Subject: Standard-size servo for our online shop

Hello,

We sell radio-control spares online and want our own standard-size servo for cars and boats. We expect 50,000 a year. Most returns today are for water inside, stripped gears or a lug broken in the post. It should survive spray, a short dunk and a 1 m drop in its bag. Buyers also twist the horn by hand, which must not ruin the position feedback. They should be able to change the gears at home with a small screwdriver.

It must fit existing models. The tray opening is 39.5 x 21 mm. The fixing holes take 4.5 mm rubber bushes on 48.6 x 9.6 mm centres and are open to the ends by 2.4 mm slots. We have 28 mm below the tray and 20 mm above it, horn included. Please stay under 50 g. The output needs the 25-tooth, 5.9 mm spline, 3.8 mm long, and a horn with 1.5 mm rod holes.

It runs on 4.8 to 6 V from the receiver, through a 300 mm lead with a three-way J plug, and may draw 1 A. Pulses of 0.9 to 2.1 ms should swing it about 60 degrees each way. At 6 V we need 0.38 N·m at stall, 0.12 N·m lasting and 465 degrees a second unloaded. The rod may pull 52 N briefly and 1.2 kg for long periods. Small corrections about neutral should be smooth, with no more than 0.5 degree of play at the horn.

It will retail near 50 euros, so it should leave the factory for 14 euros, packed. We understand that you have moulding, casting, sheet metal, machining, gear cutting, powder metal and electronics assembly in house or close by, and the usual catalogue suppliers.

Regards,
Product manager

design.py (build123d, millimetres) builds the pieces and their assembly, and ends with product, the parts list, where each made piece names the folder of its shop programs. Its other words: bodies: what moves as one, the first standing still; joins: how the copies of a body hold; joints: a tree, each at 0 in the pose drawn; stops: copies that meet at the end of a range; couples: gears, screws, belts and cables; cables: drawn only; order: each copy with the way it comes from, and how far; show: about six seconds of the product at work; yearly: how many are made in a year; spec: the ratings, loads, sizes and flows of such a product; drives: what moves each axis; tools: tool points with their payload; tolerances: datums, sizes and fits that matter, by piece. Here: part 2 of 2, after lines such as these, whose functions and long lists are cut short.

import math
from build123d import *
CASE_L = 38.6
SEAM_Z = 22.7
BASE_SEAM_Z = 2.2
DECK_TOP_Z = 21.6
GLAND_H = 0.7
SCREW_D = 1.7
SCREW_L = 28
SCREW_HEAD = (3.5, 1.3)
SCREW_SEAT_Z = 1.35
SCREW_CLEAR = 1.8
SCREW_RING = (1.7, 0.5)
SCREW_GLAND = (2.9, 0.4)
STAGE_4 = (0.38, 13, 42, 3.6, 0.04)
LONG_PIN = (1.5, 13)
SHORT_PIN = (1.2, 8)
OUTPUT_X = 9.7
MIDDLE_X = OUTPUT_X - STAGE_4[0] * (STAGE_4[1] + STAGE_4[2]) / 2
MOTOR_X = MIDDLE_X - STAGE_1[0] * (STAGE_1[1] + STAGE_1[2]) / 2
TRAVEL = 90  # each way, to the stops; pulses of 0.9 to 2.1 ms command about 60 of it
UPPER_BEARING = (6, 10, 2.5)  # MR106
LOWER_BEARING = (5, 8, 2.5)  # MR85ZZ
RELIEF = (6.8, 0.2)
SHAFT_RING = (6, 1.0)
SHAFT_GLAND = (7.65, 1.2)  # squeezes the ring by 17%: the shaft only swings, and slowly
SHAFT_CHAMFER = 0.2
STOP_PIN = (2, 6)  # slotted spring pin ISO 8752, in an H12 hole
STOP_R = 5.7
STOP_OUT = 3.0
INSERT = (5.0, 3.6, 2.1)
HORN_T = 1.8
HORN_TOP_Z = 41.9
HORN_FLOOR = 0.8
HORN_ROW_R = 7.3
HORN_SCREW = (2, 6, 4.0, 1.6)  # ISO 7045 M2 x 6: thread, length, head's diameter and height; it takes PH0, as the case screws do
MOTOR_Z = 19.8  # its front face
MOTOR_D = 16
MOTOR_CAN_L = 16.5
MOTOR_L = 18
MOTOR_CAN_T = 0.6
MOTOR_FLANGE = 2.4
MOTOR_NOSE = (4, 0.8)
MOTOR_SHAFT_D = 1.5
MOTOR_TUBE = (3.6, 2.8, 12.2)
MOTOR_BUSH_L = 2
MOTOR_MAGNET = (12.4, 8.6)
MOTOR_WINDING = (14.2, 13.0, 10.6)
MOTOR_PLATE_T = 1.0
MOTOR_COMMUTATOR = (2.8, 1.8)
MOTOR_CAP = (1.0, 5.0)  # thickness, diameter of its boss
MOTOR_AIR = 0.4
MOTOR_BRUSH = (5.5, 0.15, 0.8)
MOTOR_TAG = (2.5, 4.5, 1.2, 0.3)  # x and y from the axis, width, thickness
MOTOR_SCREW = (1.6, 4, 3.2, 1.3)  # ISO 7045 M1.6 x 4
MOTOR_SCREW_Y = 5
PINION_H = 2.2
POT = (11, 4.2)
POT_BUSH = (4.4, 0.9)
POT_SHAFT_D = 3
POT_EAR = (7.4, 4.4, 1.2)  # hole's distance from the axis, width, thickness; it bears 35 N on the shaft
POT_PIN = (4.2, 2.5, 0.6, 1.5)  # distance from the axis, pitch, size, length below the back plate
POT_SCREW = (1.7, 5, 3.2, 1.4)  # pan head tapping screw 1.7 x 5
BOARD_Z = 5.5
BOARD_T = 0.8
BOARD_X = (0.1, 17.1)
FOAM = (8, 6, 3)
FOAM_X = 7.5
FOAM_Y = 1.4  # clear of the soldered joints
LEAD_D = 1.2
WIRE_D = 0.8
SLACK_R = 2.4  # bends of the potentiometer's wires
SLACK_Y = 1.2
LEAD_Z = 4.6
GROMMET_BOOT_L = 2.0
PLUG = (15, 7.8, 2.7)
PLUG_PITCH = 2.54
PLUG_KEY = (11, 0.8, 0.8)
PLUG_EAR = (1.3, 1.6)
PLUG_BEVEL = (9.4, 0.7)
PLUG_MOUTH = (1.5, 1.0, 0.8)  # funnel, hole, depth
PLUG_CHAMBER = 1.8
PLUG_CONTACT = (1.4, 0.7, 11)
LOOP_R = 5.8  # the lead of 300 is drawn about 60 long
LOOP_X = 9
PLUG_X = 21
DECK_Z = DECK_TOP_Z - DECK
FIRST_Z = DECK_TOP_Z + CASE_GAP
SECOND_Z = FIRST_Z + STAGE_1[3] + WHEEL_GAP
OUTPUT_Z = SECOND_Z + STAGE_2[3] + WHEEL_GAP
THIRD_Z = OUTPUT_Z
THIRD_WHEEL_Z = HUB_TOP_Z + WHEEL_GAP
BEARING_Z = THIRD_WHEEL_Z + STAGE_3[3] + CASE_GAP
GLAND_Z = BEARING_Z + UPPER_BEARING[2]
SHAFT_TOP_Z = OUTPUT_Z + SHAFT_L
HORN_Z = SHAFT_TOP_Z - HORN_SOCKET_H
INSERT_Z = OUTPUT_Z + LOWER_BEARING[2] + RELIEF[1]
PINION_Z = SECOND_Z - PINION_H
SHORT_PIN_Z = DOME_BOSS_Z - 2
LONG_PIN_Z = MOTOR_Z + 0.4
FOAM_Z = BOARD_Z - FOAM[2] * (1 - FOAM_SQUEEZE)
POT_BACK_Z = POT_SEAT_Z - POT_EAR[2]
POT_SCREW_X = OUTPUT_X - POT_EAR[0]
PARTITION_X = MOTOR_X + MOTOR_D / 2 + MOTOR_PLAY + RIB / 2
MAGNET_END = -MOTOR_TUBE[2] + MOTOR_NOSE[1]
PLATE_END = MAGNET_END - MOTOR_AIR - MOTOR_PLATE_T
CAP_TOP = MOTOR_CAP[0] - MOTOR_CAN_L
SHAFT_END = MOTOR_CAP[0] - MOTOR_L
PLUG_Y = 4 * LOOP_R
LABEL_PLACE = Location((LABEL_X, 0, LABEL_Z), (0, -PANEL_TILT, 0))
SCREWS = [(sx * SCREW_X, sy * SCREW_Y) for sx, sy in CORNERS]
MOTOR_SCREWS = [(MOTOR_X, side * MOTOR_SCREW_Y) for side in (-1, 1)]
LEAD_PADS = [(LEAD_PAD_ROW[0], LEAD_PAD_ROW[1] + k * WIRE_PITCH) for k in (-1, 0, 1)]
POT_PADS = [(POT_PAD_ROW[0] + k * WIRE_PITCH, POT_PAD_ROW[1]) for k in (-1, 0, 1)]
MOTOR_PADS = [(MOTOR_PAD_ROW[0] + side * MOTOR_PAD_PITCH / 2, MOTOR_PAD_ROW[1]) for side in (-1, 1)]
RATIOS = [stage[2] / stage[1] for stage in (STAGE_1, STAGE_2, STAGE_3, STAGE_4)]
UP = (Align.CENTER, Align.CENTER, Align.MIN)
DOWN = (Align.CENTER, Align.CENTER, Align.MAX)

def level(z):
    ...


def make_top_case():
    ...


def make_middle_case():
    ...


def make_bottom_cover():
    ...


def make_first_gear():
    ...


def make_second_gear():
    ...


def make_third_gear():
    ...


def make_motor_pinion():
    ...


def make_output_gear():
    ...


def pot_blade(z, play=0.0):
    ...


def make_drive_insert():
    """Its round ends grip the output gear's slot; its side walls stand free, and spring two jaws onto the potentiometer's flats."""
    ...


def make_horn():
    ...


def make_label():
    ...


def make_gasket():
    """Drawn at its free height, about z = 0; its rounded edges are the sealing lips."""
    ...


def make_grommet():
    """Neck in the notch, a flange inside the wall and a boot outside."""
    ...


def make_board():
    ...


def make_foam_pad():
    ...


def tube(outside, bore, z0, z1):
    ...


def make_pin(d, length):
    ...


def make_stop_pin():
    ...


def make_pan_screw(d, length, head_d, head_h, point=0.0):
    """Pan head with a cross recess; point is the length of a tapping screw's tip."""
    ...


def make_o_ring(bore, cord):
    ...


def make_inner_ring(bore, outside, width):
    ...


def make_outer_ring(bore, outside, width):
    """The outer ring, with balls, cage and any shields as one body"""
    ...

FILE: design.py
def make_motor_can():
    with BuildPart() as can:
        Cylinder(MOTOR_D / 2, MOTOR_CAN_L, align=DOWN)
        fillet(can.edges().group_by(Axis.Z)[-1], 0.5)
        Cylinder(MOTOR_NOSE[0] / 2, MOTOR_NOSE[1], align=UP)
        chamfer(can.edges().group_by(Axis.Z)[-1], 0.15)
        with Locations((0, 0, -MOTOR_FLANGE)):
            Cylinder(MOTOR_D / 2 - MOTOR_CAN_T, MOTOR_CAN_L, align=DOWN, mode=Mode.SUBTRACT)
        Cylinder(MOTOR_TUBE[0] / 2, 2 * MOTOR_FLANGE, mode=Mode.SUBTRACT)
        with GridLocations(0, 2 * MOTOR_SCREW_Y, 1, 2):
            Cylinder(MOTOR_SCREW[0] / 2, MOTOR_FLANGE, align=DOWN, mode=Mode.SUBTRACT)
    return can.part


def make_motor_bearing_tube():
    """The tube that carries the magnet, with a sintered bush in each end."""
    with BuildPart() as carrier:
        add(tube(MOTOR_TUBE[0], MOTOR_SHAFT_D + 0.03, MAGNET_END, MOTOR_NOSE[1]))
        with Locations((0, 0, MAGNET_END + MOTOR_BUSH_L)):
            Cylinder(MOTOR_TUBE[1] / 2, MOTOR_TUBE[2] - 2 * MOTOR_BUSH_L, align=UP, mode=Mode.SUBTRACT)
    return carrier.part


def make_motor_magnet():
    return tube(MOTOR_MAGNET[0], MOTOR_TUBE[0], MAGNET_END, MAGNET_END + MOTOR_MAGNET[1])


def make_motor_winding():
    return tube(MOTOR_WINDING[0], MOTOR_WINDING[1], PLATE_END, PLATE_END + MOTOR_WINDING[2] - MOTOR_AIR * 2)


def make_motor_commutator():
    with BuildPart() as plate:
        add(tube(MOTOR_WINDING[1], MOTOR_SHAFT_D, PLATE_END, PLATE_END + MOTOR_PLATE_T))
        add(tube(MOTOR_COMMUTATOR[0], MOTOR_SHAFT_D, PLATE_END - MOTOR_COMMUTATOR[1], PLATE_END))
    return plate.part


def make_motor_shaft():
    with BuildPart() as shaft:
        with Locations((0, 0, SHAFT_END)):
            Cylinder(MOTOR_SHAFT_D / 2, PINION_Z + PINION_H - MOTOR_Z - SHAFT_END, align=UP)
        chamfer(shaft.edges().filter_by(GeomType.CIRCLE), 0.15)
    return shaft.part


def make_motor_brush():
    """A plated leaf on a tag that passes through the rear cap."""
    x, y, width, thick = MOTOR_TAG
    leaf_z, touch = PLATE_END - MOTOR_COMMUTATOR[1] / 2, MOTOR_COMMUTATOR[0] / 2
    with BuildPart() as brush:
        with Locations((x, y, leaf_z + MOTOR_BRUSH[2] / 2)):
            Box(thick, width, leaf_z + MOTOR_BRUSH[2] / 2 + MOTOR_L - 0.2, align=DOWN)
        reach = math.hypot(x, y)
        lean = math.atan2(y, x) - math.acos((touch + MOTOR_BRUSH[1] / 2) / reach)
        with Locations(Location((x, y, leaf_z), (0, 0, math.degrees(lean) - 90))):
            Box(*MOTOR_BRUSH, align=(Align.MIN, Align.CENTER, Align.CENTER))
    return brush.part


def make_motor_cap():
    x, y, width, thick = MOTOR_TAG
    with BuildPart() as cap:
        with Locations((0, 0, CAP_TOP)):
            Cylinder(MOTOR_D / 2 - MOTOR_CAN_T, MOTOR_CAP[0], align=DOWN)
            Cylinder(MOTOR_CAP[1] / 2, CAP_TOP + MOTOR_L, align=DOWN)
            Cylinder(MOTOR_SHAFT_D, CAP_TOP - SHAFT_END, align=DOWN, mode=Mode.SUBTRACT)  # its floor takes the shaft's end thrust
        with Locations((x, y, CAP_TOP), (-x, -y, CAP_TOP)):
            Box(thick, width, MOTOR_CAP[0], align=DOWN, mode=Mode.SUBTRACT)
    return cap.part


def make_pot_body():
    ear, ear_w, ear_t = POT_EAR
    pin_y, pitch, pin, pin_l = POT_PIN
    with BuildPart() as pot:
        with BuildSketch():
            RectangleRounded(POT[0], POT[0], 1.5)
        extrude(amount=-POT[1])
        Cylinder(POT_BUSH[0] / 2, POT_BUSH[1], align=UP)
        with BuildSketch(level(-POT[1])):  # back plate with its ear
            RectangleRounded(POT[0], POT[0], 1.5)
            with Locations((-ear / 2, 0)):
                SlotCenterToCenter(ear, ear_w)
            with Locations((-ear, 0)):
                Circle(SCREW_CLEAR / 2 + 0.05, mode=Mode.SUBTRACT)
        extrude(amount=-ear_t)
        with Locations((0, pin_y, -POT[1] - ear_t)):  # terminals
            with GridLocations(pitch, 0, 3, 1):
                Box(pin, pin, pin_l, align=DOWN)
        with Locations((0, 0, 1 - POT[1])):
            Cylinder(POT_SHAFT_D / 2 + 0.02, 2 * POT[1], align=UP, mode=Mode.SUBTRACT)
    return pot.part


def make_pot_shaft():
    blade = INSERT_Z - RELIEF[1] - DECK_Z
    with BuildPart() as shaft:
        with Locations((0, 0, 1 - POT[1])):
            Cylinder(POT_SHAFT_D / 2, blade + POT[1] - 1, align=UP)
        extrude(pot_blade(blade), INSERT[2])
        chamfer(shaft.edges().group_by(Axis.Z)[-1], SHAFT_CHAMFER)
    return shaft.part


def make_plug_shell():
    """Its rear face is at x = 0, its mouths look to +x, and the key is on the signal's side."""
    length, width, height = PLUG
    with BuildPart() as shell:
        Box(length, width, height, align=(Align.MIN, Align.CENTER, Align.MIN))
        with Locations((0, -width / 2, 0)):
            Box(*PLUG_EAR, height, align=(Align.MIN, Align.MAX, Align.MIN))
        with Locations((length, -width / 2, 0)):
            Box(*PLUG_KEY, align=(Align.MAX, Align.MAX, Align.MIN))
        with Locations(Location((length, width / 2, height), (45, 0, 0))):
            Box(2 * PLUG_BEVEL[0], PLUG_BEVEL[1] * math.sqrt(2), PLUG_BEVEL[1] * math.sqrt(2), mode=Mode.SUBTRACT)
        for x, size, depth, lean in ((0, PLUG_CHAMBER, length - PLUG_MOUTH[2], 0), (length, PLUG_MOUTH[1], -PLUG_MOUTH[2], 0), (length, PLUG_MOUTH[0], -0.3, 40)):
            with BuildSketch(Plane.YZ.offset(x)):
                with Locations((0, height / 2)):
                    with GridLocations(PLUG_PITCH, 0, 3, 1):
                        Rectangle(size, size)
            extrude(amount=depth, taper=lean, mode=Mode.SUBTRACT)
    return shell.part


def make_plug_contact():
    size, socket, length = PLUG_CONTACT
    with BuildPart() as contact:
        Box(length, size, PLUG_CHAMBER, align=(Align.MAX, Align.CENTER, Align.CENTER))
        Box(length / 2, socket, socket, align=(Align.MAX, Align.CENTER, Align.CENTER), mode=Mode.SUBTRACT)
    return contact.part


if __name__ == "__main__":
    motor = Location((MOTOR_X, 0, MOTOR_Z))
    pot = Location((OUTPUT_X, 0, DECK_Z))
    upper_bearing = Location((OUTPUT_X, 0, BEARING_Z))
    lower_bearing = Location((OUTPUT_X, 0, OUTPUT_Z))
    brush, contact, gasket = make_motor_brush(), make_plug_contact(), make_gasket()
    case_screw = make_pan_screw(SCREW_D, SCREW_L, *SCREW_HEAD, point=0.8)
    motor_screw, screw_ring = make_pan_screw(*MOTOR_SCREW), make_o_ring(*SCREW_RING)
    assembly = Compound(children=[
        Location((0, 0, 0)) * make_middle_case(),  # Middle case-1
        Location((0, 0, 0)) * make_top_case(),  # Top case-1
        Location((0, 0, 0)) * make_bottom_cover(),  # Bottom cover-1
        LABEL_PLACE * make_label(),  # Label-1
        *[Location((0, 0, z + GLAND_H / 2)) * gasket for z in (BASE_SEAM_Z, SEAM_Z)],  # Gasket
        *[Location((x, y, SCREW_SEAT_Z), (180, 0, 0)) * case_screw for x, y in SCREWS],  # Case screw
        *[Location((x, y, SCREW_SEAT_Z + SCREW_GLAND[1] / 2)) * screw_ring for x, y in SCREWS],  # Screw ring
        motor * make_motor_can(),  # Motor can-1
        motor * make_motor_bearing_tube(),  # Motor bearing tube-1
        motor * make_motor_magnet(),  # Motor magnet-1
        motor * make_motor_cap(),  # Motor rear cap-1
        *[motor * Rot(0, 0, turn) * brush for turn in (0, 180)],  # Motor brush
        motor * make_motor_shaft(),  # Motor shaft-1
        motor * make_motor_commutator(),  # Motor commutator-1
        motor * make_motor_winding(),  # Motor winding-1
        *[Location((x, y, DECK_TOP_Z)) * motor_screw for x, y in MOTOR_SCREWS],  # Motor screw
        Location((MOTOR_X, 0, PINION_Z)) * make_motor_pinion(),  # Motor pinion-1
        Location((MIDDLE_X, 0, LONG_PIN_Z)) * make_pin(*LONG_PIN),  # Long gear pin-1
        Location((MOTOR_X, 0, SHORT_PIN_Z)) * make_pin(*SHORT_PIN),  # Short gear pin-1
        Location((MIDDLE_X, 0, FIRST_Z)) * make_first_gear(),  # First gear-1
        Location((MOTOR_X, 0, SECOND_Z)) * make_second_gear(),  # Second gear-1
        Location((MIDDLE_X, 0, THIRD_Z)) * make_third_gear(),  # Third gear-1
        Location((OUTPUT_X, 0, OUTPUT_Z)) * make_output_gear(),  # Output gear-1
        Location((OUTPUT_X + STOP_R, 0, OUTPUT_Z + STAGE_4[3] + STOP_OUT - STOP_PIN[1])) * make_stop_pin(),  # Stop pin-1
        Location((OUTPUT_X, 0, INSERT_Z)) * make_drive_insert(),  # Drive insert-1
        lower_bearing * make_inner_ring(*LOWER_BEARING),  # Lower bearing inner ring-1
        lower_bearing * make_outer_ring(*LOWER_BEARING),  # Lower bearing outer ring-1
        upper_bearing * make_inner_ring(*UPPER_BEARING),  # Upper bearing inner ring-1
        upper_bearing * make_outer_ring(*UPPER_BEARING),  # Upper bearing outer ring-1
        Location((OUTPUT_X, 0, GLAND_Z + SHAFT_GLAND[1] / 2)) * make_o_ring(*SHAFT_RING),  # Shaft ring-1
        Location((OUTPUT_X, 0, HORN_Z)) * make_horn(),  # Horn-1
        Location((OUTPUT_X, 0, SHAFT_TOP_Z + HORN_FLOOR), (0, 0, 40)) * make_pan_screw(*HORN_SCREW),  # Horn screw-1
        pot * make_pot_body(),  # Potentiometer body-1
        pot * make_pot_shaft(),  # Potentiometer shaft-1
        Location((POT_SCREW_X, 0, POT_BACK_Z), (180, 0, 0)) * make_pan_screw(*POT_SCREW, point=0.8 * SCREW_D),  # Potentiometer screw-1
        Location((0, 0, BOARD_Z)) * make_board(),  # Control board-1
        Location((FOAM_X, FOAM_Y, FOAM_Z)) * make_foam_pad(),  # Foam pad-1
        Location((0, 0, 0)) * make_grommet(),  # Lead grommet-1
        Location((PLUG_X, PLUG_Y, PLUG[2]), (180, 0, 0)) * make_plug_shell(),  # Plug shell-1
        *[Location((PLUG_X + PLUG[0] - PLUG_MOUTH[2], PLUG_Y + k * PLUG_PITCH, PLUG[2] / 2)) * contact for k in (-1, 0, 1)],  # Plug contact
    ])

CASE_FINISH = "#2e3134 plastic"
MOTOR = "coreless DC motor 16 x 18, shaft 1.5, 6 V, 22000 rpm, 0.88 A and 2.3 mN m at stall"
POTENTIOMETER = "servo potentiometer 11 mm, 5k linear, 200 deg, flatted shaft 3"
PLUG_NAME = "servo plug, J type, 3 ways at 2.54 mm, 3 A"
UPPER = "ball bearing MR106, 6 x 10 x 2.5, radial play MC4"
LOWER = "ball bearing MR85ZZ, 5 x 8 x 2.5, radial play MC4"
MOTOR_PARTS = ["Motor can-1", "Motor bearing tube-1", "Motor magnet-1", "Motor rear cap-1", "Motor brush-1", "Motor brush-2", "Motor shaft-1", "Motor commutator-1", "Motor winding-1"]
Z = [0, 0, 1]
BELOW = [0, 0, -1]


def hinge(name, body, x, z, **more):
    return {"name": name, "type": "hinge", "on": "frame", "moves": body, "at": [x, 0, z], "axis": Z, **more}


def lead_wire(k, colour):
    """One core of the lead, from its pad under the board through the grommet to its contact in the plug."""
    y, out, lie = k * LEAD_D, CASE_L / 2 + GROMMET_BOOT_L, PLUG[2] / 2
    pad_x, pad_y = LEAD_PADS[k + 1]
    run, aside = BOARD_X[1] - pad_x, pad_y - y
    return {"d": LEAD_D, "finish": colour, "through": [
        ["frame", [pad_x, pad_y, BOARD_Z], [1, -1.6 * aside / run, -0.8]],
        ["frame", [BOARD_X[1], y, LEAD_Z], [1, 0, 0]],
        ["frame", [out, y, LEAD_Z], [1, 0, 0]],
        ["frame", [out + LOOP_R - y, LOOP_R, LEAD_Z - 1], [0, 1, -0.15]],
        ["frame", [out, 2 * LOOP_R - y, lie], [-1, 0, 0]],
        ["frame", [LOOP_X, 2 * LOOP_R - y, lie], [-1, 0, 0]],
        ["frame", [LOOP_X - LOOP_R - y, 3 * LOOP_R, lie], [0, 1, 0]],
        ["frame", [LOOP_X, PLUG_Y + y, lie], [1, 0, 0]],
        ["frame", [PLUG_X, PLUG_Y + k * PLUG_PITCH, lie], [1, 0, 0]],
        ["frame", [PLUG_X + PLUG[0] - PLUG_MOUTH[2] - PLUG_CONTACT[2], PLUG_Y + k * PLUG_PITCH, lie], [1, 0, 0]]]}


def motor_wire(side, colour):
    """From a tag of the motor, along the cover's floor beside the foam pad, and up into the board."""
    x, y = MOTOR_PADS[side < 0]
    z, lane = MOTOR_Z - MOTOR_L + 0.7, y - WIRE_D * (1 - side) * 0.75
    detour = [["frame", [PARTITION_X - 2, 0, z], [1, 1.3, 0]], ["frame", [FOAM_X - FOAM[0] / 2, lane, z], [1, 0, 0]]] if side < 0 else []
    return {"d": WIRE_D, "finish": colour, "through": [
        ["frame", [MOTOR_X + side * MOTOR_TAG[0] + MOTOR_TAG[3] / 2, side * MOTOR_TAG[1], z], [1, 0, 0]],
        *detour,
        ["frame", [x - (BOARD_Z - z), lane, z], [1, 0, 0]],
        ["frame", [x, y, BOARD_Z], Z]]}


def pot_wire(k, colour):
    """A wire with a loop of slack, so that the board swings out of the case for soldering, trimming and service."""
    (x, y), top, tag_x = POT_PADS[k + 1], BOARD_Z + BOARD_T, OUTPUT_X + k * POT_PIN[1]
    low = top + SLACK_R
    return {"d": WIRE_D, "finish": colour, "through": [
        ["frame", [tag_x, POT_PIN[0], POT_BACK_Z - POT_PIN[3]], [0, -1, 0]],
        ["frame", [tag_x - 0.6, SLACK_Y, low + 2 * SLACK_R], [-0.4, -1, 0]],
        ["frame", [(tag_x + x) / 2, SLACK_Y - SLACK_R, low + SLACK_R], [-0.5, 0, -1]],
        ["frame", [x + 1, SLACK_Y, low], [-0.5, 1, 0]],
        ["frame", [x, y - SLACK_R, low], [0, 1, 0]],
        ["frame", [x, y, top], BELOW]]}


product = {
    "name": "Standard-size analog servo with coreless motor",
    "yearly": 50000,
    "pieces": {
        "Top case": {"folder": "top_case", "material": "PA6-GF30", "finish": CASE_FINISH},
        "Middle case": {"folder": "middle_case", "material": "PA6-GF30", "finish": CASE_FINISH},
        "Bottom cover": {"folder": "bottom_cover", "material": "PA6-GF30", "finish": CASE_FINISH},
        "Label": {"folder": "label", "material": "PET", "finish": "#e8dcae plastic"},
        "Horn": {"folder": "horn", "material": "acetal (POM)", "finish": CASE_FINISH},
        "First gear": {"folder": "first_gear", "material": "PA6", "finish": "white plastic"},
        "Second gear": {"folder": "second_gear", "material": "PA6-GF30", "finish": "#d9d2bd plastic"},
        "Third gear": {"folder": "third_gear", "material": "PA6-GF30", "finish": "#d9d2bd plastic"},
        "Output gear": {"folder": "output_gear", "material": "stainless steel 316", "finish": "stainless steel"},
        "Motor pinion": {"folder": "motor_pinion", "material": "brass C360", "finish": "brass"},
        "Drive insert": {"folder": "drive_insert", "material": "acetal (POM)", "finish": "white plastic"},
        "Control board": {"folder": "control_board", "material": "FR4", "finish": "green"},
        "Foam pad": {"folder": "foam_pad", "material": "foam", "finish": "dark grey foam"},
        "Lead grommet": {"folder": "lead_grommet", "material": "rubber NBR", "finish": "black rubber"},
        "Gasket": {"folder": "gasket", "material": "silicone", "finish": "black rubber"},
        "Motor can": {"bought": MOTOR, "material": "steel, nickel plated", "finish": "nickel", "grams": 6.5,
                      "threads": [{"male": False, "d": MOTOR_SCREW[0], "pitch": 0.35, "from": [0, y, 0], "to": [0, y, -MOTOR_FLANGE]} for _, y in MOTOR_SCREWS]},
        "Motor bearing tube": {"bought": MOTOR, "material": "sintered bronze", "finish": "bronze", "grams": 0.5},
        "Motor magnet": {"bought": MOTOR, "material": "bonded neodymium magnet", "finish": "steel", "grams": 5.7},
        "Motor rear cap": {"bought": MOTOR, "material": "PBT-GF30", "finish": "black plastic", "grams": 0.3},
        "Motor brush": {"bought": MOTOR, "material": "phosphor bronze", "finish": "gold", "grams": 0.02},
        "Motor shaft": {"bought": MOTOR, "material": "hardened stainless steel", "finish": "steel", "grams": 0.3},
        "Motor commutator": {"bought": MOTOR, "material": "PBT-GF30 with five silver bars", "finish": "#b08d57 plastic", "grams": 0.25},
        "Motor winding": {"bought": MOTOR, "material": "copper", "finish": "copper", "grams": 1.5},
        "Motor screw": {"bought": "ISO7045 M1.6x4"},  # bought with a locking patch
        "Long gear pin": {"bought": "hardened dowel pin 1.5 x 13, ground", "material": "hardened steel, 60 HRC", "finish": "ground steel", "grams": 0.18},
        "Short gear pin": {"bought": "hardened dowel pin 1.2 x 8, ground", "material": "hardened steel, 60 HRC", "finish": "ground steel", "grams": 0.07},
        "Stop pin": {"bought": "slotted spring pin ISO 8752 2 x 6, heavy duty, 2.82 kN", "material": "spring steel", "finish": "oiled spring steel", "grams": 0.09},
        "Upper bearing inner ring": {"bought": UPPER, "material": "bearing steel", "finish": "steel", "grams": 0.17},
        "Upper bearing outer ring": {"bought": UPPER, "material": "bearing steel", "finish": "steel", "grams": 0.38},
        "Lower bearing inner ring": {"bought": LOWER, "material": "bearing steel", "finish": "steel", "grams": 0.13},
        "Lower bearing outer ring": {"bought": LOWER, "material": "bearing steel", "finish": "steel", "grams": 0.25},
        "Potentiometer body": {"bought": POTENTIOMETER, "material": "PBT-GF30", "finish": "black plastic", "grams": 1.0},
        "Potentiometer shaft": {"bought": POTENTIOMETER, "material": "brass", "finish": "brass", "grams": 0.6},
        "Potentiometer screw": {"bought": "TAPPING 1.7x5"},
        "Case screw": {"bought": "thread-forming screw for plastics 1.7 x 28, low pan head, cross recess PH0", "material": "steel, nickel plated", "finish": "nickel", "grams": 0.55,
                       "threads": [{"male": True, "d": SCREW_D, "pitch": -0.6, "from": [0, 0, 8 - SCREW_L], "to": [0, 0, -SCREW_L]}]},
        "Horn screw": {"bought": "ISO7045 M2x6", "finish": "blackened steel"},  # bought with a nylon locking patch
        "Screw ring": {"bought": "ORING 1.7x0.5", "material": "rubber NBR", "finish": "black rubber"},
        "Shaft ring": {"bought": "ORING 6x1", "material": "rubber NBR", "finish": "black rubber"},
        "Plug shell": {"bought": PLUG_NAME, "material": "PA6", "finish": CASE_FINISH, "grams": 0.25},
        "Plug contact": {"bought": PLUG_NAME, "material": "phosphor bronze", "finish": "gold", "grams": 0.08},
    },
    "bodies": {
        "frame": ["Middle case-1"],
        "output": ["Output gear-1", "Stop pin-1", "Drive insert-1", "Lower bearing outer ring-1", "Upper bearing inner ring-1", "Potentiometer shaft-1", "Horn-1", "Horn screw-1"],
        "third": ["Third gear-1"],
        "second": ["Second gear-1"],
        "first": ["First gear-1"],
        "rotor": ["Motor shaft-1", "Motor commutator-1", "Motor winding-1", "Motor pinion-1"],
    },
    "joins": [
        ["Motor pinion-1", "Motor shaft-1", "press"],
        ["Long gear pin-1", "Middle case-1", "press"],
        ["Long gear pin-1", "Top case-1", "press"],
        ["Short gear pin-1", "Middle case-1", "press"],
        ["Stop pin-1", "Output gear-1", "press"],
        ["Drive insert-1", "Output gear-1", "press"],
        ["Drive insert-1", "Potentiometer shaft-1", "press"],  # two sprung jaws on the flats
        ["Horn-1", "Output gear-1", "press"],
        ["Lower bearing outer ring-1", "Output gear-1", "press"],
        ["Upper bearing outer ring-1", "Top case-1", "press"],
        ["Label-1", "Top case-1", "glue"],
        ["Foam pad-1", "Bottom cover-1", "glue"],
    ],
    "joints": [
        hinge("output", "output", OUTPUT_X, BEARING_Z, range=[-TRAVEL, TRAVEL]),
        hinge("third gear", "third", MIDDLE_X, THIRD_WHEEL_Z),
        hinge("second gear", "second", MOTOR_X, THIRD_WHEEL_Z),
        hinge("first gear", "first", MIDDLE_X, SECOND_Z),
        hinge("rotor", "rotor", MOTOR_X, MOTOR_Z),
    ],
    "stops": [{"joint": "output", "at": end, "between": ["Stop pin-1", "Top case-1"]} for end in (-TRAVEL, TRAVEL)],
    "couples": [
        {"follows": "third gear", "drive": "output", "ratio": -RATIOS[3], "between": ["Third gear-1", "Output gear-1"]},
        {"follows": "second gear", "drive": "third gear", "ratio": -RATIOS[2], "between": ["Second gear-1", "Third gear-1"]},
        {"follows": "first gear", "drive": "second gear", "ratio": -RATIOS[1], "between": ["First gear-1", "Second gear-1"]},
        {"follows": "rotor", "drive": "first gear", "ratio": -RATIOS[0], "between": ["Motor pinion-1", "First gear-1"]},
    ],
    # At 6 V, less 5% lost in lead and bridge: 2.19 mN m x 270.6 x 65% = 0.38 N m at stall, a third of it for good; 22000 rpm less 4% for drag / 270.6 = 468 deg/s.
    # At 4.8 V: 0.31 N m and 375 deg/s.
    "drives": [{"joint": "output", "by": ["Motor can-1", "Motor shaft-1"], "rated": 0.12, "peak": 0.38, "speed": 465, "brake": False}],
    "tools": [{"on": "Horn-1", "at": [OUTPUT_X + HORN_ROW_R, 0, HORN_TOP_Z], "payload_kg": 1.2}],  # the lasting pull of a rod in the horn, not a weight
    # Supply: one rail of 4.8 to 6 V from the receiver, 0.85 A at stall (laid out for 1 A) and 10 mA at rest, by the red and black cores of the lead (3 A) to J1.
    # Motor: MOSFET bridge Q3 to Q6 (5 A), by two wires from J2. Potentiometer: U1's 2.45 V reference and its position input, by three wires from J3. No brake, no fan.
    "cables": [
        lead_wire(1, "white plastic"), lead_wire(0, "red plastic"), lead_wire(-1, "black plastic"),
        motor_wire(-1, "brown plastic"), motor_wire(1, "orange plastic"),
        pot_wire(-1, "red plastic"), pot_wire(0, "yellow plastic"), pot_wire(1, "green plastic"),
    ],
    # Pins, teeth and the shaft's ring are greased as they go in; the lead is threaded through its grommet before it is soldered.
    # Neutral is trimmed with the gear case closed and the board still swung out.
    "order": [
        {"put": ["Middle case-1"]},
        {"put": ["Long gear pin-1", "Short gear pin-1"], "from": Z, "travel": 15},
        {"group": "motor", "steps": [{"put": MOTOR_PARTS}, {"put": ["Motor pinion-1"], "from": Z, "travel": 5}]},
        {"put": ["@motor"], "from": BELOW, "travel": 25},
        {"put": ["Motor screw-1", "Motor screw-2"], "from": Z, "travel": 15},
        {"put": ["Potentiometer body-1", "Potentiometer shaft-1"], "from": BELOW, "travel": 30},
        {"put": ["Potentiometer screw-1"], "from": BELOW, "travel": 22},
        {"put": ["First gear-1"], "from": Z, "travel": 14},
        {"group": "output shaft", "steps": [
            {"put": ["Output gear-1"]},
            {"put": ["Stop pin-1"], "from": Z, "travel": 15},
            {"put": ["Drive insert-1"], "from": BELOW, "travel": 6},
            {"put": ["Lower bearing inner ring-1", "Lower bearing outer ring-1"], "from": BELOW, "travel": 5}]},
        {"put": ["@output shaft"], "from": Z, "travel": 12},
        {"put": ["Second gear-1"], "from": Z, "travel": 18},
        {"put": ["Third gear-1"], "from": Z, "travel": 18},
        {"put": ["Gasket-2"], "from": Z, "travel": 20},
        {"group": "lid", "steps": [
            {"put": ["Top case-1"]},
            {"put": ["Shaft ring-1"], "from": BELOW, "travel": 16},
            {"put": ["Upper bearing inner ring-1", "Upper bearing outer ring-1"], "from": BELOW, "travel": 16}]},
        {"put": ["@lid"], "from": Z, "travel": 20},
        {"put": ["Control board-1"], "from": BELOW, "travel": 15},
        {"put": ["Lead grommet-1"], "from": BELOW, "travel": 8},
        {"group": "cover", "steps": [{"put": ["Bottom cover-1"]}, {"put": ["Gasket-1", "Foam pad-1"], "from": Z, "travel": 5}]},
        {"put": ["@cover"], "from": BELOW, "travel": 12},
        {"put": [f"Screw ring-{k}" for k in (1, 2, 3, 4)], "from": BELOW, "travel": 4},
        {"put": [f"Case screw-{k}" for k in (1, 2, 3, 4)], "from": BELOW, "travel": 30},
        {"put": ["Label-1"], "from": Z, "travel": 8},
        {"put": ["Horn-1"], "from": Z, "travel": 6},
        {"put": ["Horn screw-1"], "from": Z, "travel": 12},
        {"put": ["Plug shell-1", "Plug contact-1", "Plug contact-2", "Plug contact-3"], "from": [1, 0, 0], "travel": 20},
    ],
    "show": [
        {"move": {"output": 60}, "seconds": 1},
        {"move": {"output": -60}, "seconds": 1.2},
        {"move": {"output": 30}, "seconds": 0.8},
        {"move": {"output": -30}, "seconds": 0.6},
        {"move": {"output": 60}, "seconds": 0.8},
        {"move": {"output": -60}, "seconds": 0.6},
        {"move": {"output": 0}, "seconds": 1},
    ],
    "tolerances": {"Motor pinion": {"features": [{"at": [0, 0, PINION_H / 2], "size": "H6"}]}},
    "spec": {"grams": 42, "volts": 6, "watts": 6,
             "loads": [{"joint": "output", "newton_metres": 0.38}, {"on": "Horn-1", "newtons": 52, "way": [0, 1, 0], "at": [OUTPUT_X + HORN_ROW_R, 0, HORN_TOP_Z - HORN_T / 2]}]},
}
